**Kick-off: brushless servo motor with built-in encoder**

Our customers build small labelling and packaging machines. They need a compact motor that indexes quickly, runs directly on our existing 115 V amplifier and survives wash-down. We plan 3,000 a year for five years, at a factory cost of about 200 dollars.

**Performance**
- 0.45 Nm continuous up to 5200 rpm, drawing 280 W there; 1.4 Nm peak; 6000 rpm top speed, unloaded.
- The amplifier has a 162 V bus and gives sine currents of 3 A continuous and 7.5 A peak (crest values).
- Feedback at 5 V: 1000 lines per turn on A and B, an index, their complements, and three commutation signals. The amplifier also trips when a temperature contact in the motor opens.

**What it must fit**
- NEMA 23 face: pilot 38.10 +0/-0.05 mm, 2.29 mm high; four 5.2 mm holes on a 47.14 mm square. No. 10 socket screws, with 7.9 mm heads, go in from the motor's side.
- Shaft 6.35 +0/-0.013 mm, plain, 20.57 mm beyond the face.
- The machine's cables end in MIL-DTL-26482 shell 14 bayonet plugs, one of 5 and one of 19 contacts. Both arrive from the same side.

**Room and mass**
- At most 175 mm behind the mounting face.
- At most 48 mm from the shaft's axis to the front of the connectors, without plugs.
- At most 1.8 kg.

**Loads and life**
- 6 kg across the middle of the shaft end at 3000 rpm, or 9 kg at 500 rpm. The same force may act along the shaft instead.
- 20,000 hours.

**Environment and safety**
- 0 to 40 °C, bolted to a metal machine plate, IP65 including the shaft.
- Every motor passes an 1800 V insulation test, and all metal that can be touched is earthed through the power connector.

Processes and suppliers are open.

## Design

**What the bus and the amplifier leave for the winding**

At 5200 rpm, 0.45 Nm is 245 W at the shaft. With 280 W drawn, 35 W may be lost. The bus sets the other limit: at 6000 rpm the back-EMF may not exceed 162 V, so the constant is at most 27 V per 1000 rpm between phases. That equals 0.22 Nm per crest ampere. The amplifier's 7.5 A at 1.4 Nm asks for at least 0.19. The top of this window needs the least current, but there the back-EMF at 6000 rpm is the whole bus, which leaves nothing to drive the drag or to cover low mains. I take 25 V per 1000 rpm, or 0.207 Nm per crest ampere. That makes 150 V at 6000 rpm, and the amplifier still reaches the currents: 0.45 / 0.207 = 2.2, say 2.3 A continuous and 1.4 / 0.207 = 6.8 A peak.

Reduction gearing would let a smaller motor make the torque, but even 3:1 would have to spin that motor at 18,000 rpm. I drive directly, so the rotor's shaft is the output shaft.

I choose four poles and twelve slots, one slot per pole and phase. Six full-pitch coils of 52 turns of 0.475 mm wire go in star, two in series per phase, at 5.0 ohm between phases. Copper loss is 1.5 x 2.3² x 2.5 = 20 W cold and about 27 W hot, which leaves 8 W for iron, bearings and seal. I estimate 2.2 K/W to the machine plate, so 35 W raises the winding by 77 K, to 117 °C on a 40 °C day. The thermostat on the end turns opens at 130 °C.

That settles the stack at 75 mm. A 50 mm stack needs half as many ampere-turns again in the same slots. Its copper loss rises by at least 2.25 x 50/75 = 1.5, and the winding passes 140 °C. A 100 mm stack makes the motor 181 mm long, over the limit. A fatter motor is no way out either: the heads of the mounting screws reach in to 29.4 mm from the axis, so a round 60 mm shell fouls them.

**A body between four screw heads**

A round 58 mm shell would clear the heads, but its 4 mm wall is too thin for screws along it. So the housing has four flats, 57.4 mm apart, with a channel along each corner. A channel leaves 4.4 mm round the screw's axis, and the head needs 3.95. The stator, 49.95 mm across, leaves a 3.7 mm wall at the flats. I extrude this section in 6063. A die-cast housing 112.5 mm long would need draft in its bore, and even 1 degree costs 2 mm of radius. In steel the same housing would weigh 0.54 kg more and take the motor past 1.8 kg.

Front flange, rear plate and encoder cover have ribs, wells and bosses. I die-cast them in A380 and turn or mill only the fits and joints. At 15,000 motors over five years the tools cost less than milling these shapes from bar, so the cost aim decides this. Four M2.5 x 122 screws run from the rear plate through plain holes in the housing into the flange, which spares the housing eight tapped holes. At 0.35 Nm each pulls about 0.8 kN, on 5.9 mm of thread.

The bayonet receptacles stand 41.7 mm from the axis. A terminal box under them is tempting for wiring, but only 6.3 mm is left and their solder cups reach 6.5 mm behind the flange. So they sit directly on the flats, the power one behind the stack and the feedback one on the cover.

For IP65, O-rings of 1 mm cord are squeezed 20% on both spigots, and flat gaskets go under cover and receptacles. The tie holes lie outside the O-rings, so their washers carry sealant. A two-lip seal sits inside the pilot, where it costs only 1 mm behind the face.

**Rotor, shaft and bearings**

The magnets are neodymium arcs on an 18 mm steel core, in three rows stepped by 10 degrees, a third of the slot pitch, against cogging. They are bonded, and a 0.25 mm stainless sleeve holds them if the bond fails (3 MPa at 6000 rpm). The gap from sleeve to stator is 0.59 mm.

The shaft's weakest loaded section is the 6.15 mm relief before the front journal. With 88 N at mid-shaft, 11.3 mm away, it bends at 88 x 11.3 / 22.8 = 44 MPa. Peak torque adds 31 MPa of shear. The relief's sharp corners may triple the bending and double the shear, together 170 MPa; even annealed, stainless 420 endures about 240, and it resists rust at the seal.

Both bearings are 608, 112.7 mm apart. Locating both would lock in the housing's growth, about 0.1 mm hot. I fix the front one, which takes the thrust either way, and let the rear one slide against a wave spring: 44 N/mm x 0.8 mm = 35 N. For 59 N, even at the shaft's tip, the front bearing sees about 0.56 x 73 + 2 x 35 = 111 N. Over 20,000 hours at 3000 rpm, 3,600 million turns, that needs a rating of 111 x 15.3 = 1.7 kN. Thrust toward the output, with the preload, needs about 2.4 kN. A 608 has about 3.3 kN.

**Reading 69 micrometres on a warm motor**

A housed encoder with its own bearings would be simplest, but I expect it to take at least a quarter of the cost aim. I build the encoder in: a moulded body, a 26 mm glass disc on a hub, one lamp and one sensor array on the board.

At the track's 11 mm radius a line pitch is 69 µm. With light parallel within 1 degree, a 1 mm gap blurs the edge by 35 µm, half a pitch, and 0.4 mm by 14 µm. I need 0.4 mm, but the parts between front bearing and sensor scatter by 0.45 mm either way. A shim under the hub, chosen for each motor, takes that out. End play then closes the gap by 0.15 mm and heat opens it by 0.13 mm.

Commutation is timed in two steps. A key through a window in the body holds the hub while direct current pulls the rotor to a pole, and the set screw is locked. Then the body swings 5 degrees either way in its screw slots.

**Insulation, leads and assembly**

Each slot has a 0.25 mm PET liner, closed by a U-shaped wedge whose legs lap it by 2.5 mm. Two bands part the front end turns from the flange. AWG 22 leads run to the power receptacle, and a green one to a screw inside the housing. The thermostat's leads pass a grommet to the board. A 15-way harness folds over the board, long enough for the cover to lie beside the motor.

The stator is wound, varnished and cemented into the housing; its leads are soldered outside the port. The rotor is built, balanced and magnetised, then pressed into the flange's bearing. This drive end goes in from the front, the rear plate closes the back, and the encoder is built on it. For service, four screws free the cover and one plug the harness.

**Check against the brief**

- Continuous torque, 280 W and temperature: to be tested. They rest on 2.2 K/W, 8 W of other losses and the strength that the magnets keep when hot. A tenth weaker, they need 2.5 A with the drag, and 32 W in the copper: 285 W drawn, a miss. A longer stack with fewer, thicker turns must cure it; 19 mm of length is free.
- 5200 rpm: to be tested. Hot, 0.45 Nm takes 145 V there.
- 6000 rpm: to be tested. The back-EMF is 150 V of the bus's 162 V. Some 10 W of drag is 10 / 628 = 0.016 Nm, or 0.08 A, and takes less than 1 V more. That leaves 11 V, so mains more than about 7% low still lowers the top speed. Whether it falls that far must be asked of the buyer; if so, the coils need fewer turns. The first stators must confirm the 52 turns, with the rotor cold for the speed and hot for the peak.
- Peak torque: 6.8 A of 7.5 A with cold magnets, and more with hot ones, which may lose a tenth of their strength before the amplifier's limit is reached; to be tested hot. They lose that by about 100 °C; if the rotor gets hotter, they must become samarium-cobalt.
- Feedback: all signals are provided; the gap at both temperature limits is to be tested.
- Temperature contact: met, by a thermostat that opens at 130 °C.
- Earthing: to be tested. The housing is wired to the power connector, but the cover and the receptacles' shells stand on gaskets and connect only through their screws. So one screw of the cover and one of each receptacle has a serrated lock washer that bites through to bare metal, and no thread-locker. On every motor the resistance from all outer metal parts to the earth pin is measured, and may be 0.1 ohm at most.
- NEMA 23 face, shaft, mounting screws and cables: met. Pilot 38.08 mm, shaft 6.345 mm, holes 5.2 mm on 47.14 mm; at the rear plate 4.3 mm for the heads' 3.95; both receptacles shell 14.
- Length 155.8 mm of 175, connector height 41.7 mm of 48, mass 1.5 kg of 1.8: met.
- Shaft loads: met for strength (170 of 240 MPa) and bearing rating (2.4 of 3.3 kN). Grease life over 20,000 hours is to be tested.
- IP65, also with a seal worn for 20,000 hours, and 1800 V: to be tested.
- Cost: not costed; quotes are needed before release. The castings, the extrusion, the through screws and the built-in encoder serve it.

The weak spots are mostly thermal. PET is near its limit when the thermostat opens; an aramid laminate must replace it before release. The board's plugs are rated for 105 °C, so the space under the cover must be measured. In the flange only about 0.9 mm of land is left behind the bearing's circlip groove; the bond carries the bearing first.

design.py (build123d, millimetres) builds the pieces and their assembly, and ends with product, the parts list, where each made piece names the folder of its shop programs. Its other words: bodies: what moves as one, the first standing still; joins: how the copies of a body hold; joints: a tree, each at 0 in the pose drawn; flexible: thin and springy; cables: drawn only; order: each copy with the way it comes from, and how far; show: about six seconds of the product at work; stands: false if it is held, hung or bolted down; mounted: what a wall, door or bench holds; in_place: wound, tied or threaded where it sits; carries: the load of its use; yearly: how many are made in a year; spec: the ratings, loads, sizes and flows of such a product; drives: what moves each axis; tools: tool points with their payload. Part 1 of 2:

FILE: design.py
"""Brushless servo motor, NEMA 23, 0.45 Nm up to 5200 rpm, 6000 rpm at most, with a 1000-line commutation encoder.

Pieces are drawn with z along the shaft from the mounting face to the cover, x toward the receptacles and y up.
"""
from functools import cache
from math import cos, degrees, radians, sin, sqrt, tan

from build123d import *


# ---- Mounting face and shaft end: NEMA 23
FRAME, FRAME_R, FLANGE_T = 57.66, 5, 6.98
PILOT_D, PILOT_H = 38.08, 2.29  # 38.10 +0/-0.05
UNDERCUT_W, UNDERCUT_DEPTH = 0.4, 0.25  # at the pilot's root, so that a sharp-edged plate seats flat
BOLT_SQUARE, BOLT_D = 47.14, 5.2
OUTPUT_D, OUTPUT_L = 6.345, 20.57  # 1/4 in +0/-0.013
LENGTH = 155.8

# ---- Outside
BODY, LOBE, LOBE_R, CHANNEL_R = 57.4, 19, 3.2, 5  # across the flats; half a flat's width; its corners; the channel
HOUSING_END, PLATE_T = 119.5, 6.2
FLANGE_PARTING, PLATE_PARTING = 4.5, 2
CUP_LOBE, CUP_CHANNEL_R, COVER_EDGE_R = 11.8, 6, 1.5
EAR_T, EAR_EDGE_R, EAR_ROOT_R, EAR_INSET = 6.3, 0.8, 1.2, 0.05
EAR_X, EAR_Y, EAR_HOLE = 15.5, 25.3, 2.9
GASKET_T, GASKET_GAP, GASKET_INSET = 0.5, 0.4, 0.1  # free; squeezed; behind the rim
PLATE_END = HOUSING_END + PLATE_T
COVER_Z = PLATE_END + GASKET_GAP
COVER_H = LENGTH - COVER_Z
HOUSING_L = HOUSING_END - FLANGE_T

# ---- Castings and their joints
DRAFT, CORE_DRAFT, STOCK, CAST_R, LEAD_IN, BREAK = 2, 3, 0.4, 0.8, 0.5, 0.3
COVER_WALL, COVER_INSIDE_R, PAD_W, PAD_DRAFT, GASKET_BORE = 2.2, 2.2, 30, 1, 46
EXTRUDED_BORE, FRONT_BORE, REAR_BORE = 48, 50, 49
SPIGOT_L, SPIGOT_WALL, SPIGOT_PLAY = 5, 2.25, 0.04
CORD, GROOVE_AT, GROOVE_W, GROOVE_DEPTH = 1, 1.8, 1.5, 0.8  # O-rings on the spigots
FRONT_HUB_D, REAR_HUB_D, WEB_T, RIB_W, FLANGE_RIB_TOP, BOSS_D = 26, 27, 2.5, 2.4, 5, 6
TIE_X, TIE_Y, TIE_HOLE, TIE_L = 24.5, 15.1, 3, 122  # the flange is tapped through, and 5.9 of thread engages
TIE_PLATE_HOLE, TIE_SINK_D, TIE_SINK = 2.7, 5.2, 3.1
TIE_WASHER, EARTH_WASHER, LOCK_WASHER = (5, 2.7, 0.5), (6, 3.2, 0.4), (5.5, 2.7, 0.4)  # ISO 7092, and twice DIN 6798 pressed flat
EARTH_R, EARTH_AT, EARTH_Z, EARTH_TILT = 26.4, 238, 108.7, 45  # the seat leans toward the housing's open rear end
EARTH_SEAT_D, EARTH_TAP, EARTH_DRILL, LUG_T, LUG_L = 6.35, 6.4, 7.2, 0.6, 9
THREADS = {2: (0.4, 1.6), 2.5: (0.45, 2.05), 3: (0.5, 2.5)}  # pitch, tap drill
SCREW, TIMING_SCREW, EARTH_SCREW = 2.5, 2, 3
COVER_SCREW_L, SHORT_SCREW_L, SHELL_SCREW_L, SET_SCREW_L, WASHER_T, SPRING_WASHER_H = 12, 6, 5, 3, 0.3, 0.5

# ---- Bearings: 608, the front one located, the rear one sprung
BEARING_BORE, BEARING_D, BEARING_W, INNER_RING_D, OUTER_RING_BORE = 8, 22, 7, 12.5, 13.1
BALL_CIRCLE, BALL_D, SHIELD_D, SHIELD_SINK = 15.4, 4, 19.2, 0.4
SEAT_D, JOURNAL_D, LIP_D, LIP_T = 22.02, 8.006, 18, 1.5  # G7 and k5
SEAL_D, SEAL_W, SEAL_SEAT_D, SEAL_FLOOR = 22.4, 3.2, 22.22, 1  # rubber-cased, for a 7/8 in bore, 1/4 in shaft, 1/8 in wide
CLIP_GROOVE_D, CLIP_GROOVE_W, CLIP_T = 23, 1.1, 1  # DIN 472 22 x 1; backs the bonded outer ring
SHAFT_GROOVE_D, SHAFT_GROOVE_W, SHAFT_CLIP_T, SHAFT_CLIP_PLAY = 7.6, 0.9, 0.8, 0.03  # DIN 471 8 x 0.8; takes a push on the shaft
SPRING_ROOM, SPRING_FREE, SPRING_T, SPRING_BORE = 2, 2.8, 0.3, 16.8  # 44 N/mm: 35 N of preload, give or take 9
CREEP_GROOVE_D = 23.7  # an O-ring in the rear seat, squeezed 15%, centres the sliding ring and keeps it from creeping
FRONT_BEARING_Z = SEAL_FLOOR + LIP_T
CLIP_Z = FRONT_BEARING_Z + BEARING_W
SHAFT_CLIP_Z = FRONT_BEARING_Z - SHAFT_CLIP_PLAY - SHAFT_CLIP_T
SPRING_Z = PLATE_END - LIP_T - SPRING_ROOM
REAR_BEARING_Z = SPRING_Z - BEARING_W
CREEP_RING_Z = REAR_BEARING_Z + BEARING_W / 2

# ---- Stator: 12 slots, six full-pitch coils of 52 turns of 0.475 wire in star: 25 V per 1000 rpm, 5.0 ohm, 7.6 mH
STACK_Z, LAMINATIONS, LAMINATION_T = 15.5, 150, 0.5
STATOR_D, STATOR_BORE, NOTCH_D = 49.95, 25, 2  # the epoxy is cured hot, so that the housing shrinks onto it
SLOTS, TOOTH_W, TOOTH_R, SLOT_MOUTH, SLOT_TOP, SLOT_CENTRE = 12, 3.2, 0.3, 1.8, 13.4, 18
LINER_T, LINER_CUFF, SLOT_PLAY = 0.25, 1.5, 0.02
WEDGE_T, WEDGE_R, WEDGE_LAP = 0.5, 0.4, 2.5  # a U whose legs lap the liner: 2.9 of creepage from wire to iron
INNER_TIER, OUTER_TIER, TIER_W, TURN_START, TURN_END = 15.75, 19.95, 3.9, 3, 8.4  # end turns of 20 mm2, 55% of it wire
NECK_W, ARCH_R, TURN_R, REAR_SET = 5.4, 4, 1, 0.5  # the rear turns are formed inward, away from the receptacle
BAND_T, BAND_Z, BAND_L = 0.25, 5.8, 7.7  # between the front turns and the flange's hub and spigot
STACK_L = LAMINATIONS * LAMINATION_T
STACK_END = STACK_Z + STACK_L
LINER_L = STACK_L + 2 * LINER_CUFF
SLOT_PITCH = 360 / SLOTS
SLOT_ANGLES = [(k + 0.5) * SLOT_PITCH for k in range(SLOTS)]
SLOT_R = SLOT_CENTRE * sin(radians(SLOT_PITCH / 2)) - TOOTH_W / 2
COIL_SPAN, COIL_PITCH = 3 * SLOT_PITCH, 2 * SLOT_PITCH
LINER_EDGE = SLOT_TOP + TOOTH_R  # the liner runs down beside the wedge
WEDGE_EDGE = LINER_EDGE + WEDGE_LAP
COIL_EDGE = SLOT_TOP + WEDGE_T + 2 * SLOT_PLAY
WINDING_END = STACK_END + TURN_END
INNER_BAND_D, OUTER_BAND_D = 2 * (INNER_TIER - SLOT_PLAY) - TIER_W, 2 * (OUTER_TIER + SLOT_PLAY + BAND_T) + TIER_W
THERMOSTAT_AT, THERMOSTAT_SIZE, CAP_T, CAP_LAP = 70, (4.5, 11, 3), 0.4, 3  # its cap laps the sleeve on its leads

# ---- Rotor: four poles of three arcs, stepped by a third of a slot against cogging; 1.8e-5 kg m2
CORE_D, CORE_BORE, CORE_SEAT_D, COLLAR_D, NECK_D = 18, 10.5, 10.48, 12.4, 10.3  # the ground seat centres the core
KNURL_D, KNURL_L = 10.52, 15  # before knurling, which raises it by 0.2; it carries the torque
POLES, POLE_ARC, ROWS, MAGNET_D, BOND = 4, 75, 3, 23.1, 0.05
SLEEVE_D, SLEEVE_WALL, RING_D, RING_T = 23.812, 0.25, 23.25, 3  # 15/16 in tube, which the rings centre with 0.06 of play
RELIEF_W, RELIEF_DEPTH, CENTRE_D, EASE = 0.5, 0.1, 2.5, 0.15
JOURNAL_Z = SEAL_FLOOR
ROTOR_Z, ROTOR_END = STACK_Z - RING_T, STACK_END + RING_T
MAGNET_L, SLEEVE_L = STACK_L / ROWS, ROTOR_END - ROTOR_Z - 2 * LEAD_IN

# ---- Encoder; heights are from the rear plate
ENCODER_D, ENCODER_WALL, ENCODER_FLOOR, ENCODER_FLAT = 41, 1.4, 2, 15.2
ENCODER_PILOT_H, ENCODER_HOLE, ENCODER_CIRCLE, ENCODER_SWING, MOULD_DRAFT = 1.2, 12, 32.5, 5, 1
WINDOW_AT, WINDOW_W, WINDOW_H = 135, 5, 7.9  # a key reaches the hub's set screw while the board is on
INDEX_LEAD = 180 - WINDOW_AT  # from the set screw to the disc's index, which lies under the sensor while the key is in the window
POST_CIRCLE, POST_D, POST_PILOT, POST_DEPTH, POST_ANGLES = 35.4, 4.6, 1.8, 6, (60, 180, 300)
SHOULDER_Z, STUB_L = 2.5, 8
SHIM_D, SHIM_BORE, SHIM_T = 9.5, 6.4, 1.1  # 1/4 x 3/8 in shaft shim; its thickness is chosen for each motor, and takes up 0.45 of tolerances either way
HUB_BORE, HUB_BARREL_D, HUB_FLANGE_D, HUB_FLANGE_T, HUB_NOSE_D, HUB_NOSE_L = 6.37, 12, 15, 1, 9.95, 1.5
SET_SCREW_Z, DISC_Z, DISC_D, DISC_BORE, DISC_T = 6.1, 9.6, 26, 10, 1
TRACK_R, EMITTER_D, EMITTER_H, WELL_H, LEG_PITCH, LEG_Z, LEG_L = 11, 5.4, 5.4, 3.5, 2.54, 0.6, 5
SENSOR_W, SENSOR_H, SENSOR_GAP = 5, 0.9, 0.4  # the shim sets the gap within 0.04; end play closes it by 0.15, and heat opens it by 0.13
BOARD_T, BOARD_HOLE, KEY_NOTCH, TIMING_SLOT = 1.6, 2.2, 5, 2.3
SIGNAL_HEADER, THERMAL_HEADER, EMITTER_PADS_Y = (4, 0), (11.5, -8), -12
GROMMET_AT, GROMMET_HOLE, GROMMET_D, GROMMET_BORE = (18.4, 0), 4.2, 5.4, 2.6
ENCODER_H = DISC_Z + DISC_T + SENSOR_GAP + SENSOR_H
BOARD_Z = PLATE_END + ENCODER_H
BOARD_TOP = BOARD_Z + BOARD_T
HUB_Z = SHOULDER_Z + SHIM_T  # the hub stands on the shim, and that on the shaft's shoulder, so that it keeps its gap while it is timed
STUB_Z = PLATE_END + SHOULDER_Z
SHAFT_END = STUB_Z + STUB_L
HEADER_DEPTH, HEADER_H, PLUG_IN, PLUG_OUT, PLUG_PITCH = 3, 4.7, 3.5, 1.5, 1  # Molex Pico-Clasp, top entry

# ---- Receptacles: MIL-DTL-26482 shell 14, box mounting
POWER_Z, FEEDBACK_Z = 100, 141
SHELL_SQUARE, SHELL_T, SHELL_HOLES, SHELL_HOLE, SHELL_D, SHELL_BORE = 28.6, 1.6, 23, 3, 22.2, 19.3
SHELL_OUT = 11  # the plug's coupling ring leaves 2.2 of it to the screws' heads
TAIL_D, TAIL_L, CUP_L, PORT_D, PORT_DEPTH = 20.9, 3.5, 3, 21.5, 7.5
SHELL_TAP, SHELL_DRILL, SHELL_RIB_W, SHELL_RIB_H, RIB_ROOT_R = 4.3, 5, 6, 6.8, 0.5  # blind, so that no thread passes the gasket
SHELL_X = BODY / 2 + GASKET_GAP
SHELL_H = SHELL_T + SHELL_OUT
LEAD_D, LINK_D, SIGNAL_D, SLEEVING_D = 1.3, 0.7, 0.8, 2.4  # AWG 22, sleeved magnet wire, AWG 28, the sleeve on the thermostat's leads
LEAD_LOOP, LEAD_LOOP_R = WINDING_END + 9.5, 17.5  # the phase leads' spare length

UP = (Align.CENTER, Align.CENTER, Align.MIN)
DOWN = (Align.CENTER, Align.CENTER, Align.MAX)


def polar(r, angle):
    return r * cos(radians(angle)), r * sin(radians(angle))


def corners(x, y):
    return [(x, y), (-x, y), (-x, -y), (x, -y)]


def slope(angle):
    return tan(radians(angle))


# Contacts as (along the motor, up): insert 14-5 and insert 14-19
POWER_PINS = {pin: polar(4.2, 108 - 72 * k) for k, pin in enumerate("ABCDE")}
FEEDBACK_PINS = {
    **{pin: polar(6.6 if k % 2 == 0 else 3.3 * sqrt(3), 30 * k) for k, pin in enumerate("ABCDEFGHJKLM")},
    **{pin: polar(3.3, 180 + 60 * k) for k, pin in enumerate("NPRSTU")},
    "V": (0, 0),
}
SIGNALS = dict(A="A+", B="A-", C="B+", D="B-", E="I+", F="I-", J="+5V", K="+5V", L="GND", M="GND", R="TS1", S="TS2", T="HALL_A", U="HALL_B", V="HALL_C")
HARNESS = sorted(SIGNALS, key=lambda pin: (-round(FEEDBACK_PINS[pin][1], 1), FEEDBACK_PINS[pin][0]))  # in the order of the plug's ways


# ---------------------------------------------------------------- sketches and shared features
def lobed(top=LOBE, channel_r=CHANNEL_R, grow=0, corner_r=None):
    """The body's section: four flats, with a channel along each corner for the mounting screws."""
    half, top, side = BODY / 2 + grow, top + grow, LOBE + grow
    with BuildSketch() as section:
        Rectangle(2 * top, 2 * half)
        Rectangle(2 * half, 2 * side)
        fillet(section.vertices().sort_by_distance((0, 0, 0))[:4], channel_r - grow)
        fillet([v for v in section.vertices() if max(abs(v.X), abs(v.Y)) > half - 0.01], corner_r or LOBE_R + grow)
    return section.sketch


def half_section(points):
    """A profile of (radius, z), to be revolved about z."""
    with BuildSketch(Plane.XZ) as section:
        Polygon(*points, align=None)
    return section.sketch


def disc(d):
    with BuildSketch() as section:
        Circle(d / 2)
    return section.sketch


def drafted(sketch, z, height, angle):
    """A sketch at z, drawn up or down by height; it narrows by the angle on its way."""
    with BuildPart() as prism:
        extrude(sketch.moved(Pos(0, 0, z)), amount=height)
        draft([f for f in prism.faces() if abs(f.normal_at().Z) < 0.01], Plane.XY.offset(z), angle if height > 0 else -angle)
    return prism.part


def tapped_hole(d, tap_depth, drill_depth):
    """A blind tapped hole from z = 0 downward, with the drill's point."""
    core = THREADS[d][1] / 2
    with BuildPart() as hole:
        revolve(half_section([(0, 0), (d / 2, 0), (d / 2, -tap_depth), (core, -tap_depth), (core, -drill_depth), (0, -drill_depth - core / slope(59))]), Axis.Z)
    return hole.part


def well(bore, hub, floor, ribs_top, top, ribs, bosses=()):
    """The room between an end shield's hub and spigot, with its ribs and bosses left standing; it opens toward top."""
    inner, outer, lean = hub / 2, bore / 2 - SPIGOT_WALL, abs(ribs_top - floor) * slope(CORE_DRAFT)
    rise = abs(top - ribs_top) * slope(CORE_DRAFT)
    with BuildSketch() as pockets:
        Circle(outer - lean)
        Circle(inner + lean, mode=Mode.SUBTRACT)
        for angle in ribs:
            with Locations(polar((inner + outer) / 2, angle)):
                Rectangle(outer - inner + 2, (BOSS_D if angle in bosses else RIB_W) + 2 * lean, rotation=angle, mode=Mode.SUBTRACT)
        fillet(pockets.vertices(), 2 * CAST_R)
    with BuildPart() as room:
        add([drafted(pocket, floor, top - floor, -CORE_DRAFT) for pocket in pockets.faces()])
        fillet(room.edges().filter_by_position(Axis.Z, floor - 0.01, floor + 0.01), CAST_R)
        with BuildPart() as over_ribs:
            revolve(half_section([(inner + BREAK, ribs_top), (outer - BREAK, ribs_top), (outer - BREAK + rise, top), (inner + BREAK - rise, top)]), Axis.Z)
            fillet(over_ribs.edges().filter_by_position(Axis.Z, ribs_top - 0.01, ribs_top + 0.01), CAST_R * 0.75)
    return room.part


def spigot_cut(bore, face, way):
    """What the lathe takes off an end shield's inner side: joint face, spigot, O-ring groove and lead-in."""
    r, root, far = (bore - SPIGOT_PLAY) / 2, bore / 2 - GROOVE_DEPTH, FRAME
    points = [(far, 0), (r, 0), (r, GROOVE_AT), (root, GROOVE_AT), (root, GROOVE_AT + GROOVE_W), (r, GROOVE_AT + GROOVE_W), (r, SPIGOT_L - LEAD_IN),
              (r - LEAD_IN * slope(30), SPIGOT_L), (0, SPIGOT_L), (0, SPIGOT_L + 1), (far, SPIGOT_L + 1)]
    return half_section([(radius, face + way * z) for radius, z in points])


# ---------------------------------------------------------------- housing, end shields and cover
@cache
def flange_casting():
    top, nose = FLANGE_T + SPIGOT_L + STOCK, -PILOT_H - STOCK
    with BuildSketch() as rim:
        RectangleRounded(FRAME, FRAME, FRAME_R)
    with BuildPart() as casting:
        add(drafted(rim.sketch, FLANGE_PARTING, FLANGE_T + STOCK - FLANGE_PARTING, DRAFT))
        add(drafted(rim.sketch, FLANGE_PARTING, -FLANGE_PARTING - STOCK, DRAFT))
        add(drafted(disc(PILOT_D + 3 * STOCK), -STOCK, -PILOT_H, CORE_DRAFT))
        fillet(casting.faces().filter_by(Plane.XY).sort_by(Axis.Z)[1].inner_wires()[0].edges(), CAST_R)
        add(drafted(disc(FRONT_BORE + 3 * STOCK), FLANGE_T + STOCK, SPIGOT_L, DRAFT))
        fillet(casting.faces().filter_by(Plane.XY).sort_by(Axis.Z)[-2].inner_wires()[0].edges(), CAST_R)
        add(well(FRONT_BORE, FRONT_HUB_D, WEB_T, FLANGE_RIB_TOP, top, ribs=range(0, 360, 90)), mode=Mode.SUBTRACT)
        seat, lip = SEAT_D / 2 - STOCK, LIP_D / 2 - STOCK
        revolve(half_section([(0, nose), (seat + 0.1, nose), (seat - 0.1, SEAL_FLOOR - STOCK), (lip, SEAL_FLOOR - STOCK), (lip - 0.1, SEAL_FLOOR + LIP_T / 2),
                              (lip, FRONT_BEARING_Z + STOCK), (seat - 0.35, FRONT_BEARING_Z + STOCK), (seat + 0.1, top), (0, top)]), Axis.Z, mode=Mode.SUBTRACT)
    return casting.part


def make_front_flange():
    top, pilot, seal, seat, groove = FLANGE_T + SPIGOT_L, PILOT_D / 2, SEAL_SEAT_D / 2, SEAT_D / 2, CLIP_GROOVE_D / 2
    with BuildPart() as flange:
        add(flange_casting())
        revolve(spigot_cut(FRONT_BORE, FLANGE_T, 1), Axis.Z, mode=Mode.SUBTRACT)
        # mounting face, undercut and pilot
        revolve(half_section([(FRAME, 0), (pilot - UNDERCUT_DEPTH, 0), (pilot - UNDERCUT_DEPTH, -UNDERCUT_W), (pilot, -UNDERCUT_W - UNDERCUT_DEPTH / slope(30)),
                              (pilot, LEAD_IN - PILOT_H), (pilot - LEAD_IN, -PILOT_H), (0, -PILOT_H), (0, -PILOT_H - 1), (FRAME, -PILOT_H - 1)]), Axis.Z, mode=Mode.SUBTRACT)
        # seal seat, lip, bearing seat and circlip groove
        revolve(half_section([(0, -PILOT_H), (seal + LEAD_IN, -PILOT_H), (seal, LEAD_IN - PILOT_H), (seal, SEAL_FLOOR), (LIP_D / 2, SEAL_FLOOR), (LIP_D / 2, FRONT_BEARING_Z),
                              (seat, FRONT_BEARING_Z), (seat, CLIP_Z), (groove, CLIP_Z), (groove, CLIP_Z + CLIP_GROOVE_W), (seat, CLIP_Z + CLIP_GROOVE_W),
                              (seat, top - LEAD_IN), (seat + LEAD_IN, top), (0, top)]), Axis.Z, mode=Mode.SUBTRACT)
        with GridLocations(BOLT_SQUARE, BOLT_SQUARE, 2, 2):
            Hole(BOLT_D / 2)
        with GridLocations(2 * TIE_X, 2 * TIE_Y, 2, 2):
            Hole(SCREW / 2)
    return flange.part


def receptacle_port(z):
    """A receptacle's port through the wall on the +x side, and its four blind tapped holes."""
    with BuildPart() as port:
        with Locations(Plane.YZ.offset(BODY / 2).shift_origin((BODY / 2, 0, z))):
            Cylinder(PORT_D / 2, PORT_DEPTH, align=DOWN)
            with GridLocations(SHELL_HOLES, SHELL_HOLES, 2, 2):
                add(tapped_hole(SCREW, SHELL_TAP, SHELL_DRILL))
    return port.part


def earth_seat(z=EARTH_Z):
    """In the solid corner of a lobe: z points out through the rear end, x down the seat into the bore."""
    return Rot(0, 0, EARTH_AT) * Pos(EARTH_R, 0, z) * Rot(0, -EARTH_TILT, 0) * Rot(0, 0, 180)


def make_housing():
    front, rear, shoulder, flare = FRONT_BORE / 2, REAR_BORE / 2, STACK_END - FLANGE_T, LEAD_IN * slope(30)
    with BuildPart() as housing:
        extrude(lobed(), amount=HOUSING_L)
        chamfer(housing.edges().group_by(Axis.Z)[-1], BREAK)  # the seam to the rear plate
        with GridLocations(2 * TIE_X, 2 * TIE_Y, 2, 2):
            Hole(TIE_HOLE / 2)
        # stator seat up to its shoulder, then the room for the leads
        revolve(half_section([(0, 0), (front + 2 * flare, 0), (front, 2 * LEAD_IN), (front, shoulder), (rear, shoulder), (rear, HOUSING_L - 2 * LEAD_IN),
                              (rear + 2 * flare, HOUSING_L), (0, HOUSING_L)]), Axis.Z, mode=Mode.SUBTRACT)
        add(receptacle_port(POWER_Z - FLANGE_T), mode=Mode.SUBTRACT)
        with Locations(earth_seat(EARTH_Z - FLANGE_T)):
            Cylinder(EARTH_SEAT_D / 2, 2 * EARTH_SEAT_D, align=UP, mode=Mode.SUBTRACT)
            add(tapped_hole(EARTH_SCREW, EARTH_TAP, EARTH_DRILL), mode=Mode.SUBTRACT)
    return housing.part


@cache
def plate_casting():
    rim, nose, top = lobed(grow=(FRAME - BODY) / 2), -SPIGOT_L - STOCK, PLATE_T + STOCK
    with BuildPart() as casting:
        add(drafted(rim, PLATE_PARTING, top - PLATE_PARTING, DRAFT))
        add(drafted(rim, PLATE_PARTING, -PLATE_PARTING - STOCK, DRAFT))
        add(drafted(disc(REAR_BORE + 3 * STOCK), -STOCK, -SPIGOT_L, DRAFT))
        fillet(casting.faces().filter_by(Plane.XY).sort_by(Axis.Z)[1].inner_wires()[0].edges(), CAST_R)
        add(well(REAR_BORE, REAR_HUB_D, PLATE_T - WEB_T, 0, nose, ribs=range(30, 360, 60), bosses=(90, 270)), mode=Mode.SUBTRACT)
        seat, lip, floor = SEAT_D / 2 - STOCK, LIP_D / 2 - STOCK, PLATE_T - LIP_T - STOCK
        revolve(half_section([(0, nose), (seat + 0.1, nose), (seat - 0.35, floor), (lip, floor), (lip - 0.1, PLATE_T - LIP_T / 2), (lip, top), (0, top)]),
                Axis.Z, mode=Mode.SUBTRACT)
    return casting.part


def make_rear_plate():
    seat, floor = SEAT_D / 2, PLATE_T - LIP_T
    with BuildPart() as plate:
        add(plate_casting())
        revolve(spigot_cut(REAR_BORE, 0, -1), Axis.Z, mode=Mode.SUBTRACT)
        # bearing seat, the lip that backs the wave spring and centres the encoder, and the rear face
        revolve(half_section([(0, -SPIGOT_L), (seat + LEAD_IN, -SPIGOT_L), (seat, LEAD_IN - SPIGOT_L), (seat, floor), (LIP_D / 2, floor), (LIP_D / 2, PLATE_T - BREAK),
                              (LIP_D / 2 + BREAK, PLATE_T), (FRAME, PLATE_T), (FRAME, PLATE_T + 1), (0, PLATE_T + 1)]), Axis.Z, mode=Mode.SUBTRACT)
        with Locations((0, 0, CREEP_RING_Z - HOUSING_END)):
            Cylinder(CREEP_GROOVE_D / 2, GROOVE_W, mode=Mode.SUBTRACT)
        with Locations((0, 0, PLATE_T)):
            with GridLocations(2 * TIE_X, 2 * TIE_Y, 2, 2):
                CounterBoreHole(TIE_PLATE_HOLE / 2, TIE_SINK_D / 2, TIE_SINK)
            with GridLocations(2 * EAR_X, 2 * EAR_Y, 2, 2):
                Hole(SCREW / 2)
            with GridLocations(0, ENCODER_CIRCLE, 1, 2):
                Hole(TIMING_SCREW / 2)
            with Locations(GROMMET_AT):
                Hole(GROMMET_HOLE / 2)
    return plate.part


@cache
def cover_casting():
    grow = STOCK * slope(DRAFT)
    with BuildPart() as casting:
        # the cup, with narrower lobes above and below
        add(drafted(lobed(CUP_LOBE, CUP_CHANNEL_R, grow), -STOCK, COVER_H + STOCK, DRAFT))
        fillet(casting.faces().sort_by(Axis.Z)[-1].edges(), COVER_EDGE_R)
        # the ears follow the housing's outline, are rounded at their edge and blend into the cup
        with BuildPart() as ears:
            add(drafted(lobed(grow=grow - EAR_INSET), -STOCK, EAR_T + STOCK, DRAFT))
            fillet(ears.faces().sort_by(Axis.Z)[-1].edges(), EAR_EDGE_R)
        fillet(casting.edges(Select.NEW).filter_by(Plane.XY).filter_by_position(Axis.Z, EAR_T - 0.01, EAR_T + 0.01), EAR_ROOT_R)
        # pad for the feedback receptacle
        reach = BODY / 2 + STOCK + COVER_H * slope(PAD_DRAFT)
        with BuildSketch(mode=Mode.PRIVATE) as pad:
            with Locations((reach - 3, 0)):
                RectangleRounded(6, PAD_W + 2 * COVER_H * slope(PAD_DRAFT), CAST_R)
        add(drafted(pad.sketch, -STOCK, COVER_H + STOCK, PAD_DRAFT))
        with BuildPart(mode=Mode.SUBTRACT) as room:
            add(drafted(lobed(CUP_LOBE, CHANNEL_R, grow - COVER_WALL, COVER_INSIDE_R), -STOCK, COVER_H + STOCK - COVER_WALL, DRAFT))
            fillet(room.faces().sort_by(Axis.Z)[-1].edges(), CAST_R)
        # two ribs inside take the receptacle's screws
        with BuildSketch(mode=Mode.PRIVATE) as rib:
            with Locations((BODY / 2 - SHELL_RIB_H, 0)):
                RectangleRounded(SHELL_RIB_H - BREAK, SHELL_RIB_W, 2 * CAST_R, align=(Align.MIN, Align.CENTER))
        with GridLocations(0, SHELL_HOLES, 1, 2):
            add(drafted(rib.sketch, COVER_H - 1, 1 - COVER_H - STOCK, PAD_DRAFT))
        fillet([e for e in casting.edges(Select.NEW) if (e @ 0.5).Z > 0], RIB_ROOT_R)
    return casting.part


def make_encoder_cover():
    with BuildPart() as cover:
        add(cover_casting())
        split(bisect_by=Plane.XY, keep=Keep.TOP)
        split(bisect_by=Plane.YZ.offset(BODY / 2), keep=Keep.BOTTOM)
        with GridLocations(2 * EAR_X, 2 * EAR_Y, 2, 2):
            Hole(EAR_HOLE / 2)
        add(receptacle_port(FEEDBACK_Z - COVER_Z), mode=Mode.SUBTRACT)
    return cover.part


def make_cover_gasket():
    with BuildPart() as gasket:
        extrude(lobed(grow=-GASKET_INSET), amount=GASKET_T)
        Hole(GASKET_BORE / 2)
        with GridLocations(2 * EAR_X, 2 * EAR_Y, 2, 2):
            Hole(EAR_HOLE / 2)
    return gasket.part


# ---------------------------------------------------------------- stator
def slot_half_width(r, inset=0):
    """Between parallel-sided teeth."""
    return r * slope(SLOT_PITCH / 2) - (TOOTH_W / 2 + inset) / cos(radians(SLOT_PITCH / 2))


def slot_section(top, inset=0):
    """A round-bottomed slot along +x from the radius top outward, or what lies so far inside its walls."""
    width = slot_half_width(top, inset)
    x, y = polar(SLOT_R - inset, 90 + SLOT_PITCH / 2)
    with BuildSketch() as section:
        with BuildLine():
            Polyline((SLOT_CENTRE + x, y), (top, width), (top, -width), (SLOT_CENTRE + x, -y))
            ThreePointArc((SLOT_CENTRE + x, -y), (SLOT_CENTRE + SLOT_R - inset, 0), (SLOT_CENTRE + x, y))
        make_face()
    return section.sketch


def make_lamination():
    with BuildSketch() as slot:
        add(slot_section(SLOT_TOP))
        fillet(slot.vertices().group_by(Axis.X)[0], TOOTH_R)
        with Locations((SLOT_TOP, 0)):
            Rectangle(3, SLOT_MOUTH)
    with BuildPart() as lamination:
        with BuildSketch():
            Circle(STATOR_D / 2)
            Circle(STATOR_BORE / 2, mode=Mode.SUBTRACT)
            with PolarLocations(0, SLOTS, SLOT_PITCH / 2):
                add(slot.sketch, mode=Mode.SUBTRACT)
            with PolarLocations(STATOR_D / 2, 2, 90):  # the stacking fixture's keys clock it
                Circle(NOTCH_D / 2, mode=Mode.SUBTRACT)
        extrude(amount=LAMINATION_T)
    return lamination.part


def make_slot_liner():
    with BuildPart() as liner:
        with BuildSketch():
            add(slot_section(LINER_EDGE, SLOT_PLAY))
            add(slot_section(SLOT_TOP, SLOT_PLAY + LINER_T), mode=Mode.SUBTRACT)
        extrude(amount=LINER_L)
    return liner.part


def wedge_section():
    """A U under the tooth tips, whose legs lie against the liner."""
    with BuildSketch() as section:
        for depth, mode in ((0, Mode.ADD), (WEDGE_T, Mode.SUBTRACT)):
            with BuildSketch(mode=mode) as side:
                add(slot_section(SLOT_TOP + SLOT_PLAY + depth, 2 * SLOT_PLAY + LINER_T + depth))
                fillet(side.vertices().group_by(Axis.X)[0], WEDGE_R + WEDGE_T - depth)
        split(bisect_by=Plane.YZ.offset(WEDGE_EDGE), keep=Keep.BOTTOM)
    return section.sketch


def make_slot_wedge():
    with BuildPart() as wedge:
        extrude(wedge_section(), amount=LINER_L)
    return wedge.part


def end_turn(tier):
    """From the stack's face upward: a neck out of each slot, and the arch that joins them in its tier."""
    inner, outer, overhang = tier - TIER_W / 2, tier + TIER_W / 2, degrees(NECK_W / 2 / tier)
    with BuildSketch(Plane.XY.offset(LINER_CUFF)) as foot:
        add(slot_section(COIL_EDGE + WEDGE_R, 3 * SLOT_PLAY + LINER_T + WEDGE_T))
    with BuildSketch(Plane.XY.offset(TURN_START)) as head:
        with BuildLine():
            for r, way in ((inner, 1), (outer, -1)):
                Line(polar(2 * tier - r, way * overhang), polar(r, way * overhang))
                ThreePointArc(*[polar(r, k * way * overhang) for k in (1, 0, -1)])
        make_face()
    with BuildPart() as neck:
        loft([foot.sketch, head.sketch], ruled=True)
    with BuildPart() as turn:
        section = half_section([(inner, TURN_START), (outer, TURN_START), (outer, TURN_END), (inner, TURN_END)])
        revolve(section.rotate(Axis.Z, -COIL_SPAN / 2 - overhang), Axis.Z, COIL_SPAN + 2 * overhang)
        fillet(turn.edges().group_by(Axis.Z)[-1].filter_by(GeomType.LINE), ARCH_R)
        fillet(turn.edges().group_by(Axis.Z)[-1].filter_by(GeomType.CIRCLE), TURN_R)
        with PolarLocations(0, 2, -COIL_SPAN / 2, 2 * COIL_SPAN):
            add(neck.part)
    return turn.part


def make_coil(tier):
    """Two sides three slots apart, and the end turns that join them in the inner or the outer tier."""
    with BuildSketch() as side:
        add(slot_section(WEDGE_EDGE + SLOT_PLAY, 2 * SLOT_PLAY + LINER_T))
        with BuildSketch() as in_wedge:
            add(slot_section(COIL_EDGE, 3 * SLOT_PLAY + LINER_T + WEDGE_T))
            fillet(in_wedge.vertices().group_by(Axis.X)[0], WEDGE_R)
    with BuildPart() as coil:
        with BuildSketch(Plane.XY.offset(-LINER_CUFF)):
            with PolarLocations(0, 2, -COIL_SPAN / 2, 2 * COIL_SPAN):
                add(side.sketch)
        extrude(amount=LINER_L)
        with Locations(Rot(180, 0, 0)):
            add(end_turn(tier))
        with Locations((0, 0, STACK_L)):
            add(end_turn(tier - REAR_SET))
    return coil.part


def make_inner_band():
    return make_ring(INNER_BAND_D, INNER_BAND_D - 2 * BAND_T, BAND_L)


def make_outer_band():
    return make_ring(OUTER_BAND_D, OUTER_BAND_D - 2 * BAND_T, BAND_L)


def make_thermostat():
    with BuildPart() as thermostat:
        Box(*THERMOSTAT_SIZE)
        fillet(thermostat.edges().filter_by(Axis.Y), 0.8)
    return thermostat.part


def make_thermostat_cap():
    """Shrunk over the thermostat; it is shut at one end, and the leads leave toward -y."""
    width, length, height = THERMOSTAT_SIZE
    with BuildPart() as cap:
        with BuildSketch(Plane.XZ.offset(-length / 2 - CAP_T)):
            RectangleRounded(width + 2 * CAP_T, height + 2 * CAP_T, 0.8 + CAP_T)
        extrude(amount=length + CAP_T + CAP_LAP)
        with BuildSketch(Plane.XZ.offset(-length / 2)):
            RectangleRounded(width, height, 0.8)
        extrude(amount=length + CAP_LAP, mode=Mode.SUBTRACT)
    return cap.part


# ---------------------------------------------------------------- rotor
def shaft_steps():
    """(diameter, from, to): output, front journal, collar, knurl, core seat, neck, rear journal, encoder stub."""
    stations = (-OUTPUT_L, JOURNAL_Z, CLIP_Z, ROTOR_Z, ROTOR_Z + KNURL_L, ROTOR_END + LEAD_IN, REAR_BEARING_Z, STUB_Z, SHAFT_END)
    return list(zip((OUTPUT_D, JOURNAL_D, COLLAR_D, KNURL_D, CORE_SEAT_D, NECK_D, JOURNAL_D, OUTPUT_D), stations, stations[1:]))


def shaft_reliefs():
    """(diameter beside it, from): where the grinding wheel or the knurl runs out."""
    return [(OUTPUT_D, JOURNAL_Z - RELIEF_W), (JOURNAL_D, CLIP_Z - RELIEF_W), (CORE_SEAT_D, ROTOR_Z), (CORE_SEAT_D, ROTOR_Z + KNURL_L),
            (JOURNAL_D, REAR_BEARING_Z), (OUTPUT_D, STUB_Z)]


def make_shaft():
    with BuildPart() as shaft:
        for d, start, end in shaft_steps():
            with Locations((0, 0, start)):
                Cylinder(d / 2, end - start, align=UP)
        rim = lambda z: shaft.edges().filter_by(GeomType.CIRCLE).filter_by_position(Axis.Z, z - 0.01, z + 0.01).sort_by(SortBy.RADIUS)[-1]
        chamfer([rim(-OUTPUT_L), rim(SHAFT_END)], LEAD_IN)
        chamfer(rim(STUB_Z), BREAK)
        chamfer(rim(JOURNAL_Z), EASE)
        for root, z, width in [(SHAFT_GROOVE_D / 2, SHAFT_CLIP_Z, SHAFT_GROOVE_W), *[(d / 2 - RELIEF_DEPTH, z, RELIEF_W) for d, z in shaft_reliefs()]]:
            revolve(half_section([(root, z), (COLLAR_D, z), (COLLAR_D, z + width), (root, z + width)]), Axis.Z, mode=Mode.SUBTRACT)
        for z, way in ((-OUTPUT_L, 1), (SHAFT_END, -1)):  # 60 degree centres
            revolve(half_section([(0, z), (CENTRE_D / 2, z), (0, z + way * CENTRE_D / 2 / slope(30))]), Axis.Z, mode=Mode.SUBTRACT)
    return shaft.part


def bush(d, length):
    """A plain bush on the shaft, with a lead-in at each edge."""
    with BuildPart() as part:
        Cylinder(d / 2, length, align=UP)
        Hole(CORE_BORE / 2)
        chamfer(part.edges().filter_by(GeomType.CIRCLE), BREAK)
    return part.part


def make_rotor_core():
    return bush(CORE_D, STACK_L)


def make_balance_ring():
    return bush(RING_D, RING_T)


def make_magnet():
    inner, outer = (CORE_D + BOND) / 2, MAGNET_D / 2
    with BuildPart() as magnet:
        revolve(half_section([(inner, 0), (outer, 0), (outer, MAGNET_L - BOND), (inner, MAGNET_L - BOND)]), Axis.Z, POLE_ARC)
    return magnet.part


def make_magnet_sleeve():
    with BuildPart() as sleeve:
        Cylinder(SLEEVE_D / 2, SLEEVE_L, align=UP)
        Hole(SLEEVE_D / 2 - SLEEVE_WALL)
    return sleeve.part


# ---------------------------------------------------------------- encoder
def encoder_outline(inset=0):
    """Round, with a flat toward the receptacle."""
    with BuildSketch() as outline:
        Circle(ENCODER_D / 2 - inset)
        split(bisect_by=Plane.YZ.offset(ENCODER_FLAT - inset), keep=Keep.BOTTOM)
    return outline.sketch


def key_window():
    """Through the wall from below, ending under the disc."""
    with BuildSketch() as opening:
        with Locations(polar(ENCODER_D / 2 - ENCODER_WALL / 2, WINDOW_AT)):
            RectangleRounded(3 * ENCODER_WALL, WINDOW_W, LEAD_IN, rotation=WINDOW_AT)
    return drafted(opening.sketch, 0, WINDOW_H, CORE_DRAFT)


def make_encoder_body():
    depth = ENCODER_H - ENCODER_FLOOR
    with BuildSketch() as inside:
        add(encoder_outline(ENCODER_WALL))
        with PolarLocations(0, len(POST_ANGLES), POST_ANGLES[0]):  # posts for the board
            SlotCenterPoint((ENCODER_D / 2, 0), (POST_CIRCLE / 2, 0), POST_D + 2 * depth * slope(MOULD_DRAFT), mode=Mode.SUBTRACT)
        fillet(inside.vertices(), ENCODER_WALL / 2)
    with BuildPart() as room:
        add(drafted(inside.sketch, ENCODER_FLOOR, depth, -MOULD_DRAFT))
        fillet(room.faces().sort_by(Axis.Z)[0].edges(), ENCODER_WALL / 4)
    with BuildSketch() as socket:
        Circle(EMITTER_D / 2 + 1.2)
    with BuildSketch() as legs:
        Rectangle(LEG_PITCH + 1, EMITTER_D, align=(Align.CENTER, Align.MAX))
        Circle(EMITTER_D / 2 + 0.05)
    with BuildSketch() as screw_slot:
        SlotArc(Edge.make_three_point_arc(*[polar(ENCODER_CIRCLE / 2, 90 + k * ENCODER_SWING) for k in (-1, 0, 1)]), TIMING_SLOT)
    with BuildPart() as body:
        # floor and wall, shut all round the disc; the board is the lid
        add(drafted(encoder_outline(), 0, ENCODER_H, MOULD_DRAFT))
        add([room.part, key_window()], mode=Mode.SUBTRACT)
        with Locations(*[polar(POST_CIRCLE / 2, angle) for angle in POST_ANGLES]):
            add(drafted(disc(POST_PILOT), ENCODER_H, -POST_DEPTH, MOULD_DRAFT / 2), mode=Mode.SUBTRACT)
            add(drafted(disc(POST_D - 2), 0, ENCODER_H - POST_DEPTH - 1, MOULD_DRAFT), mode=Mode.SUBTRACT)
        # well for the emitter, with a gap for its legs
        with Locations((-TRACK_R, 0)):
            add(drafted(socket.sketch, ENCODER_FLOOR, WELL_H, MOULD_DRAFT))
            add(drafted(legs.sketch, ENCODER_FLOOR, WELL_H, -MOULD_DRAFT), mode=Mode.SUBTRACT)
        # pilot in the rear plate, shaft hole, and the slots in which commutation is timed
        add(drafted(disc(LIP_D - 0.1), 0, -ENCODER_PILOT_H, 5 * MOULD_DRAFT))
        add(drafted(disc(ENCODER_HOLE), ENCODER_FLOOR, -ENCODER_FLOOR - ENCODER_PILOT_H, -MOULD_DRAFT), mode=Mode.SUBTRACT)
        with PolarLocations(0, 2):
            add(drafted(screw_slot.sketch, 0, ENCODER_FLOOR, -MOULD_DRAFT), mode=Mode.SUBTRACT)
    return body.part


def make_disc_hub():
    seat = DISC_Z - HUB_Z
    with BuildPart() as hub:
        Cylinder(HUB_BARREL_D / 2, seat, align=UP)
        with Locations((0, 0, seat)):
            Cylinder(HUB_FLANGE_D / 2, HUB_FLANGE_T, align=DOWN)
            Cylinder(HUB_NOSE_D / 2, HUB_NOSE_L, align=UP)
        Hole(HUB_BORE / 2)
        chamfer(hub.edges().group_by(Axis.Z)[0] + hub.edges().group_by(Axis.Z)[-1], BREAK)
        with Locations(Plane.YZ):
            with Locations((0, SET_SCREW_Z - HUB_Z)):
                Cylinder(SCREW / 2, HUB_BARREL_D, align=UP, mode=Mode.SUBTRACT)
    return hub.part


def make_code_disc():
    with BuildPart() as code_disc:
        Cylinder(DISC_D / 2, DISC_T, align=UP)
        Hole(DISC_BORE / 2)
    return code_disc.part


def make_emitter():
    with BuildPart() as emitter:
        Cylinder(EMITTER_D / 2, EMITTER_H, align=UP)
        fillet(emitter.edges().sort_by(Axis.Z)[-1], 2)
        with BuildSketch(Plane.XZ):
            with Locations((-LEG_PITCH / 2, LEG_Z), (LEG_PITCH / 2, LEG_Z)):
                Circle(0.25)
        extrude(amount=LEG_L)
    return emitter.part


def make_sensor_array():
    """QFN-32 with a glass lid, hanging under the board."""
    with BuildPart() as sensor:
        Box(SENSOR_W, SENSOR_W, SENSOR_H, align=DOWN)
    return sensor.part


def make_encoder_board():
    with BuildPart() as board:
        with BuildSketch():
            add(encoder_outline())
            with PolarLocations(ENCODER_CIRCLE / 2 + KEY_NOTCH, 2, 90):  # a key reaches the timing screws
                SlotCenterToCenter(2 * KEY_NOTCH, KEY_NOTCH, mode=Mode.SUBTRACT)
            with Locations(*[polar(POST_CIRCLE / 2, angle) for angle in POST_ANGLES]):
                Circle(BOARD_HOLE / 2, mode=Mode.SUBTRACT)
        extrude(amount=BOARD_T)
    return board.part


def plug_nose(ways, grip=0):
    """The plug's section where it enters the header; the rib on one side is its key."""
    with BuildSketch(Plane.XY.offset(HEADER_H)) as nose:
        Rectangle(HEADER_DEPTH - 1 + grip, ways * PLUG_PITCH + 0.4 + grip)
        with Locations((HEADER_DEPTH / 2 - 0.9, 0)):
            Rectangle(0.8 + grip, ways * PLUG_PITCH + 1.2 + grip)
    return nose.sketch


def make_header(ways):
    """Top entry, with its ways along y."""
    with BuildPart() as header:
        Box(HEADER_DEPTH, ways * PLUG_PITCH + 2, HEADER_H, align=UP)
        extrude(plug_nose(ways), amount=-PLUG_IN, mode=Mode.SUBTRACT)
    return header.part


def make_plug(ways):
    with BuildPart() as plug:
        with Locations((0, 0, HEADER_H)):
            Box(HEADER_DEPTH, ways * PLUG_PITCH + 2, PLUG_OUT, align=UP)
        extrude(plug_nose(ways, grip=0.04), amount=-PLUG_IN)
    return plug.part

# ---------------------------------------------------------------- bought parts
def make_receptacle(pins, pin_d):
    """Bayonet shell on a square flange, pins in front and solder cups behind."""
    face = SHELL_H - 8
    with BuildPart() as receptacle:
        with BuildSketch():
            RectangleRounded(SHELL_SQUARE, SHELL_SQUARE, 2.8)
            with GridLocations(SHELL_HOLES, SHELL_HOLES, 2, 2):
                Circle(SHELL_HOLE / 2, mode=Mode.SUBTRACT)
        extrude(amount=SHELL_T)
        Cylinder(SHELL_D / 2, SHELL_H, align=UP)
        Cylinder(TAIL_D / 2, TAIL_L, align=DOWN)
        with Locations((0, 0, SHELL_H - 3)):
            with PolarLocations(SHELL_D / 2, 3, 60):
                Cylinder(1, 2.2, rotation=(0, 90, 0))
        with Locations((0, 0, face)):
            Cylinder(SHELL_BORE / 2, SHELL_H, align=UP, mode=Mode.SUBTRACT)
            with Locations((-SHELL_BORE / 2, 0)):
                Box(2.4, 2.6, SHELL_H - face - 1, align=UP)  # key
            with Locations(*pins.values()):
                Cylinder(pin_d / 2, 6, align=UP)
        with Locations(*[(x, y, -TAIL_L) for x, y in pins.values()]):
            Cylinder(pin_d / 2 + 0.3, CUP_L, align=DOWN)
    return receptacle.part


def make_receptacle_gasket():
    with BuildPart() as gasket:
        with BuildSketch():
            RectangleRounded(SHELL_SQUARE, SHELL_SQUARE, 2.8)
            Circle(PORT_D / 2, mode=Mode.SUBTRACT)
            with GridLocations(SHELL_HOLES, SHELL_HOLES, 2, 2):
                Circle(SHELL_HOLE / 2, mode=Mode.SUBTRACT)
        extrude(amount=GASKET_T)
    return gasket.part


def make_ring(d, bore, width, edge=0):
    with BuildPart() as ring:
        Cylinder(d / 2, width, align=UP)
        if edge:
            chamfer(ring.edges().filter_by(GeomType.CIRCLE), edge)
        Hole(bore / 2)
    return ring.part


def make_bearing_ring(outer):
    """The outer ring with its balls and shields, or the inner ring with the raceway that they run in."""
    with BuildPart() as ring:
        add(make_ring(BEARING_D, OUTER_RING_BORE, BEARING_W, BREAK) if outer else make_ring(INNER_RING_D, BEARING_BORE, BEARING_W))
        with Locations((0, 0, BEARING_W / 2)):
            Torus(BALL_CIRCLE / 2, BALL_D / 2 + (0 if outer else 0.01), mode=Mode.ADD if outer else Mode.SUBTRACT)
        if outer:
            with Locations((0, 0, 0), (0, 0, BEARING_W)):
                Cylinder(SHIELD_D / 2, 2 * SHIELD_SINK, mode=Mode.SUBTRACT)
    return ring.part


def make_circlip():
    with BuildPart() as clip:
        with BuildSketch():
            Circle(CLIP_GROOVE_D / 2)
            with Locations((0.5, 0)):
                Circle(CLIP_GROOVE_D / 2 - 2, mode=Mode.SUBTRACT)
            with Locations(polar(9.3, 22), polar(9.3, -22)):
                Circle(2)
                Circle(1, mode=Mode.SUBTRACT)
            Polygon((0, 0), polar(BEARING_D, -11), polar(BEARING_D, 11), align=None, mode=Mode.SUBTRACT)
        extrude(amount=CLIP_T)
    return clip.part


def make_shaft_circlip():
    with BuildPart() as clip:
        with BuildSketch():
            with Locations((-0.35, 0)):
                Circle(SHAFT_GROOVE_D / 2 + 1.15)
            with Locations(polar(5.2, 24), polar(5.2, -24)):
                Circle(1.6)
                Circle(0.6, mode=Mode.SUBTRACT)
            Circle(SHAFT_GROOVE_D / 2, mode=Mode.SUBTRACT)
            Polygon((0, 0), polar(BEARING_D, -8), polar(BEARING_D, 8), align=None, mode=Mode.SUBTRACT)
        extrude(amount=SHAFT_CLIP_T)
    return clip.part


def make_wave_spring():
    """Three waves, at its free height."""
    rise = (SPRING_FREE - SPRING_T) / 2
    wave = lambda r: Edge.make_spline([(*polar(r, a), rise * (1 - cos(radians(3 * a)))) for a in range(0, 360, 10)], periodic=True)
    with BuildPart() as spring:
        add(Solid.extrude(Face.make_surface_from_curves(wave(SPRING_BORE / 2), wave(BEARING_D / 2 - 0.2)), (0, 0, SPRING_T)))
    return spring.part


def make_shaft_seal():
    """Its open side, at z = 0, faces outward, so that pressure from outside closes the lip; grease lies between this and the second lip."""
    outer, lip, back = SEAL_D / 2, OUTPUT_D / 2 - 0.15, SEAL_W - 1.2
    with BuildPart() as seal:
        revolve(half_section([(outer - 0.3, SEAL_W), (outer, SEAL_W - 0.3), (outer, 0.3), (outer - 0.3, 0), (outer - 1.5, 0), (outer - 1.5, back), (lip + 2.2, back),
                              (lip + 1.6, 0.3), (lip + 0.5, 0.3), (lip, 0.8), (lip + 0.9, back - 0.1), (lip + 0.1, back + 0.3), (lip + 0.1, back + 0.6), (lip + 1.2, SEAL_W)]), Axis.Z)
    return seal.part


def make_o_ring(bore):
    with BuildPart() as o_ring:
        Torus((bore + CORD) / 2, CORD / 2)
    return o_ring.part


def make_grommet():
    with BuildPart() as grommet:
        with Locations((0, 0, -1)):
            Cylinder(GROMMET_D / 2, WEB_T + 2, align=UP)
        fillet(grommet.edges().filter_by(GeomType.CIRCLE), 0.6)
        add(make_ring(2 * GROMMET_D, GROMMET_HOLE, WEB_T), mode=Mode.SUBTRACT)
        Hole(GROMMET_BORE / 2)
    return grommet.part


def make_earth_lug():
    with BuildPart() as lug:
        with BuildSketch():
            Circle(2.8)
            Rectangle(LUG_L - 4, 2.8, align=(Align.MIN, Align.CENTER))
            Circle(1.6, mode=Mode.SUBTRACT)
        extrude(amount=LUG_T)
        with BuildSketch(Plane.YZ.offset(LUG_L)):
            with Locations((0, 1.4)):
                Circle(1.3)
        extrude(amount=-5)
    return lug.part


def shank(d, length):
    return [(0, -length), (0.38 * d, -length), (d / 2, 0.12 * d - length), (d / 2, 0)]


def make_cap_screw(d, length):
    """ISO 4762."""
    head, key = {2: (3.8, 1.5), 2.5: (4.5, 2), 3: (5.5, 2.5)}[d]
    with BuildPart() as screw:
        revolve(half_section([*shank(d, length), (head / 2, 0), (head / 2, 0.9 * d), (head / 2 - 0.08 * d, d), (0, d)]), Axis.Z)
        with BuildSketch(Plane.XY.offset(d)):
            RegularPolygon(key / 2, 6, major_radius=False)
        extrude(amount=-0.55 * d, mode=Mode.SUBTRACT)
    return screw.part


def make_button_screw(d, length):
    """ISO 7380."""
    head, height, key = {2.5: (4.7, 1.4, 1.5)}[d]
    with BuildPart() as screw:
        with BuildSketch(Plane.XZ):
            with BuildLine():
                Polyline((0.2 * head, height), (0, height), *shank(d, length), (head / 2, 0), (head / 2, 0.15 * height))
                RadiusArc((head / 2, 0.15 * height), (0.2 * head, height), -0.6 * head)
            make_face()
        revolve(axis=Axis.Z)
        with BuildSketch(Plane.XY.offset(height)):
            RegularPolygon(key / 2, 6, major_radius=False)
        extrude(amount=-0.65 * height, mode=Mode.SUBTRACT)
    return screw.part


def make_set_screw(d, length):
    """ISO 4026."""
    with BuildPart() as screw:
        revolve(half_section([*shank(d, length), (0, 0)]), Axis.Z)
        with BuildSketch():
            RegularPolygon(1.3 / 2, 6, major_radius=False)
        extrude(amount=-1.2, mode=Mode.SUBTRACT)
    return screw.part


def make_tapping_screw(d, length):
    with BuildPart() as screw:
        revolve(half_section([(0, -length), (0.2, -length), (d / 2, 0.8 * d - length), (d / 2, 0), (2.1, 0), (2.1, 1.05), (1.4, 1.8), (0, 1.8)]), Axis.Z)
        with BuildSketch(Plane.XY.offset(1.8)):
            Rectangle(2, 0.5)
            Rectangle(0.5, 2)
        extrude(amount=-1, mode=Mode.SUBTRACT)
    return screw.part


# ---------------------------------------------------------------- places; the motor lies on a flat, its shaft toward -x
MOTOR = Plane(origin=(0, 0, FRAME / 2), x_dir=(0, 1, 0), z_dir=(1, 0, 0))
FRONT, REAR, FAR = [-1, 0, 0], [1, 0, 0], [0, 1, 0]


def at(z, xy=(0, 0), turn=0):
    return MOTOR.location * Pos(*xy, z) * Rot(0, 0, turn)


def on_side(z, out=0, xy=(0, 0)):
    """On a receptacle's flat: x along the motor, y down, z outward."""
    return MOTOR.location * Plane(origin=(SHELL_X + out, 0, z), x_dir=(0, 0, 1), z_dir=(1, 0, 0)).location * Pos(*xy)


def spot(x, y, z):
    return tuple(MOTOR.from_local_coords((x, y, z)))


def axis_of(place):
    """Where a piece's z points."""
    return [round(v, 4) for v in Plane(place).z_dir]


def wire(d, colour, *bends):
    """A lead through these corners of the motor's own frame, each rounded to three and a half diameters."""
    points = [MOTOR.from_local_coords(p) for p in bends]
    ways = [(b - a).normalized() for a, b in zip(points, points[1:])]
    through = [(points[0], ways[0])]
    for corner, before, after in zip(points[1:], ways, ways[1:]):
        leg = 3.5 * d * slope(before.get_angle(after) / 2)
        through += [(corner - before * leg, before), (corner + after * leg, after)]
    through.append((points[-1], ways[-1]))
    return {"d": d, "finish": f"{colour} plastic", "through": [["stator", [round(v, 2) for v in p], [round(v, 3) for v in way]] for p, way in through]}


def over(r, angle, z):
    return (*polar(r, angle), z)


def round_to(r, start, end, z):
    """Corners on a circle, about 40 degrees apart."""
    count = max(1, round(abs(end - start) / 40))
    return [over(r, start + (end - start) * k / count, z) for k in range(count + 1)]


def coil_end(k, way, z=WINDING_END):
    """The start (-1) or finish (1) of coil k on the rear end turns, or a point above it."""
    return over((OUTER_TIER if k % 2 else INNER_TIER) - REAR_SET, k * COIL_PITCH + way * 36, z)


def cup(z, pin, inward=0):
    """A solder cup's end, or a point further in."""
    return SHELL_X - TAIL_L - CUP_L - inward, pin[1], z + pin[0]


def phase_lead(pin, colour, k, z, *via):
    """From the start of coil k round the rear end turns, and down to its cup; pulled straight, it stands 20 or more out of the port."""
    foot = cup(POWER_Z, POWER_PINS[pin], 4.6)
    return wire(LEAD_D, colour, coil_end(k, -1), coil_end(k, -1, z), *via, foot, cup(POWER_Z, POWER_PINS[pin]))


def earth_lead():
    lug = lambda out: tuple((earth_seat() * Pos(LUG_L + out, 0, 1.4)).position)
    z = lug(3)[2]
    return wire(LEAD_D, "green", cup(POWER_Z, POWER_PINS["D"]), cup(POWER_Z, POWER_PINS["D"], 3), over(17.5, -26, z + 3), over(18.5, -55, z + 1.5), over(17, -85, z - 0.5), lug(4.6), lug(0))


def link(a, b, z, *via):
    """A sleeved connection from the finish of coil a to an end of coil b."""
    return wire(LINK_D, "white", coil_end(a, 1), coil_end(a, 1, z), *[over(r, angle, z) for r, angle in via], coil_end(*b, z), coil_end(*b))


def way_of(header, k, ways, out=0):
    """The back of a plug at way k, or a point above it."""
    return header[0], header[1] + ((ways - 1) / 2 - k) * PLUG_PITCH, BOARD_TOP + HEADER_H + PLUG_OUT + out


def harness_wire(k, pin):
    """From the plug in an S over the board, which unfolds as the cover is lifted, and down to its cup; the wires of one row of cups nest."""
    along, up = FEEDBACK_PINS[pin]
    layer = 0.9 * sum(abs(FEEDBACK_PINS[other][1] - up) < 0.1 and FEEDBACK_PINS[other][0] > along for other in HARNESS)
    x, y, z = way_of(SIGNAL_HEADER, k, len(HARNESS), 3)
    low, high, fold, foot = BOARD_TOP + 3.4, LENGTH - COVER_WALL - 1 - layer, -23.5, cup(FEEDBACK_Z, (along, up), 2.9 + layer)
    colour = {"+5V": "red", "GND": "black"}.get(SIGNALS[pin], ("blue", "yellow", "green", "white", "orange")[k % 5])
    return wire(SIGNAL_D, colour, way_of(SIGNAL_HEADER, k, len(HARNESS)), (x, y, z), (x - 6, y, z), (x - 6, y, low), (fold, y, low), (fold, y, high), (0, y, high), (8, up, high),
                (foot[0] - 2.2, up, high), foot, cup(FEEDBACK_Z, (along, up)))


def thermostat_place():
    return Pos(over(OUTER_TIER - REAR_SET, THERMOSTAT_AT, WINDING_END + CAP_T + THERMOSTAT_SIZE[2] / 2)) * Rot(0, 0, THERMOSTAT_AT)


def thermostat_way(aside=0):
    """From the thermostat up through the grommet."""
    tail = [tuple((thermostat_place() * Pos(aside, -THERMOSTAT_SIZE[1] / 2 - out)).position) for out in (0, 8.5)]
    return [*tail, *[(GROMMET_AT[0] + aside, GROMMET_AT[1], z) for z in (HOUSING_END - 3, PLATE_END + 1)]]


def thermostat_wire(k):
    """Through its sleeve, and on to the plug."""
    *way, (x, y, z) = thermostat_way((k - 0.5) * PLUG_PITCH)
    plug = way_of(THERMAL_HEADER, k, 2, 3)
    return wire(SIGNAL_D, "blue", *way, (x, y, z + 2), (x, plug[1], z + 6), (x, *plug[1:]), plug, way_of(THERMAL_HEADER, k, 2))


def emitter_wire(way, colour):
    x, z = -TRACK_R + way * LEG_PITCH / 2, PLATE_END + ENCODER_FLOOR + LEG_Z
    return wire(LINK_D, colour, (x, -LEG_L, z), (x, EMITTER_PADS_Y, z), (x, EMITTER_PADS_Y, BOARD_Z))


def earth_place(out=0):
    return MOTOR.location * earth_seat() * Pos(0, 0, out)


def set_screw_place():
    return at(PLATE_END + SET_SCREW_Z, polar(OUTPUT_D / 2 + SET_SCREW_L, WINDOW_AT), WINDOW_AT) * Rot(0, 90, 0)


def copies(name, count, first=1):
    return [f"{name}-{k}" for k in range(first, first + count)]


def put(names, way, travel):
    return {"put": [names] if isinstance(names, str) else names, "from": way, "travel": travel}


if __name__ == "__main__":
    lamination, liner, wedge, magnet, balance_ring = make_lamination(), make_slot_liner(), make_slot_wedge(), make_magnet(), make_balance_ring()
    inner_coil, outer_coil = make_coil(INNER_TIER), make_coil(OUTER_TIER)
    inner_ring, outer_ring = make_bearing_ring(outer=False), make_bearing_ring(outer=True)
    tie_screw, cover_screw, shell_screw = make_cap_screw(SCREW, TIE_L), make_cap_screw(SCREW, COVER_SCREW_L), make_button_screw(SCREW, SHELL_SCREW_L)
    timing_screw, timing_washer, board_screw = make_cap_screw(TIMING_SCREW, SHORT_SCREW_L), make_ring(5, 2.2, WASHER_T), make_tapping_screw(2.2, 6.5)
    shell_gasket, tie_washer, spring_washer = make_receptacle_gasket(), make_ring(*TIE_WASHER), make_ring(5, 2.2, SPRING_WASHER_H)
    lock_washer = make_ring(*LOCK_WASHER)  # under the first screw of each receptacle and of the cover
    shell_holes = [(z, xy) for z in (POWER_Z, FEEDBACK_Z) for xy in corners(SHELL_HOLES / 2, SHELL_HOLES / 2)]
    assembly = Compound(children=[
        at(FLANGE_T) * make_housing(),  # Housing-1
        at(0) * make_front_flange(),  # Front flange-1
        at(HOUSING_END) * make_rear_plate(),  # Rear plate-1
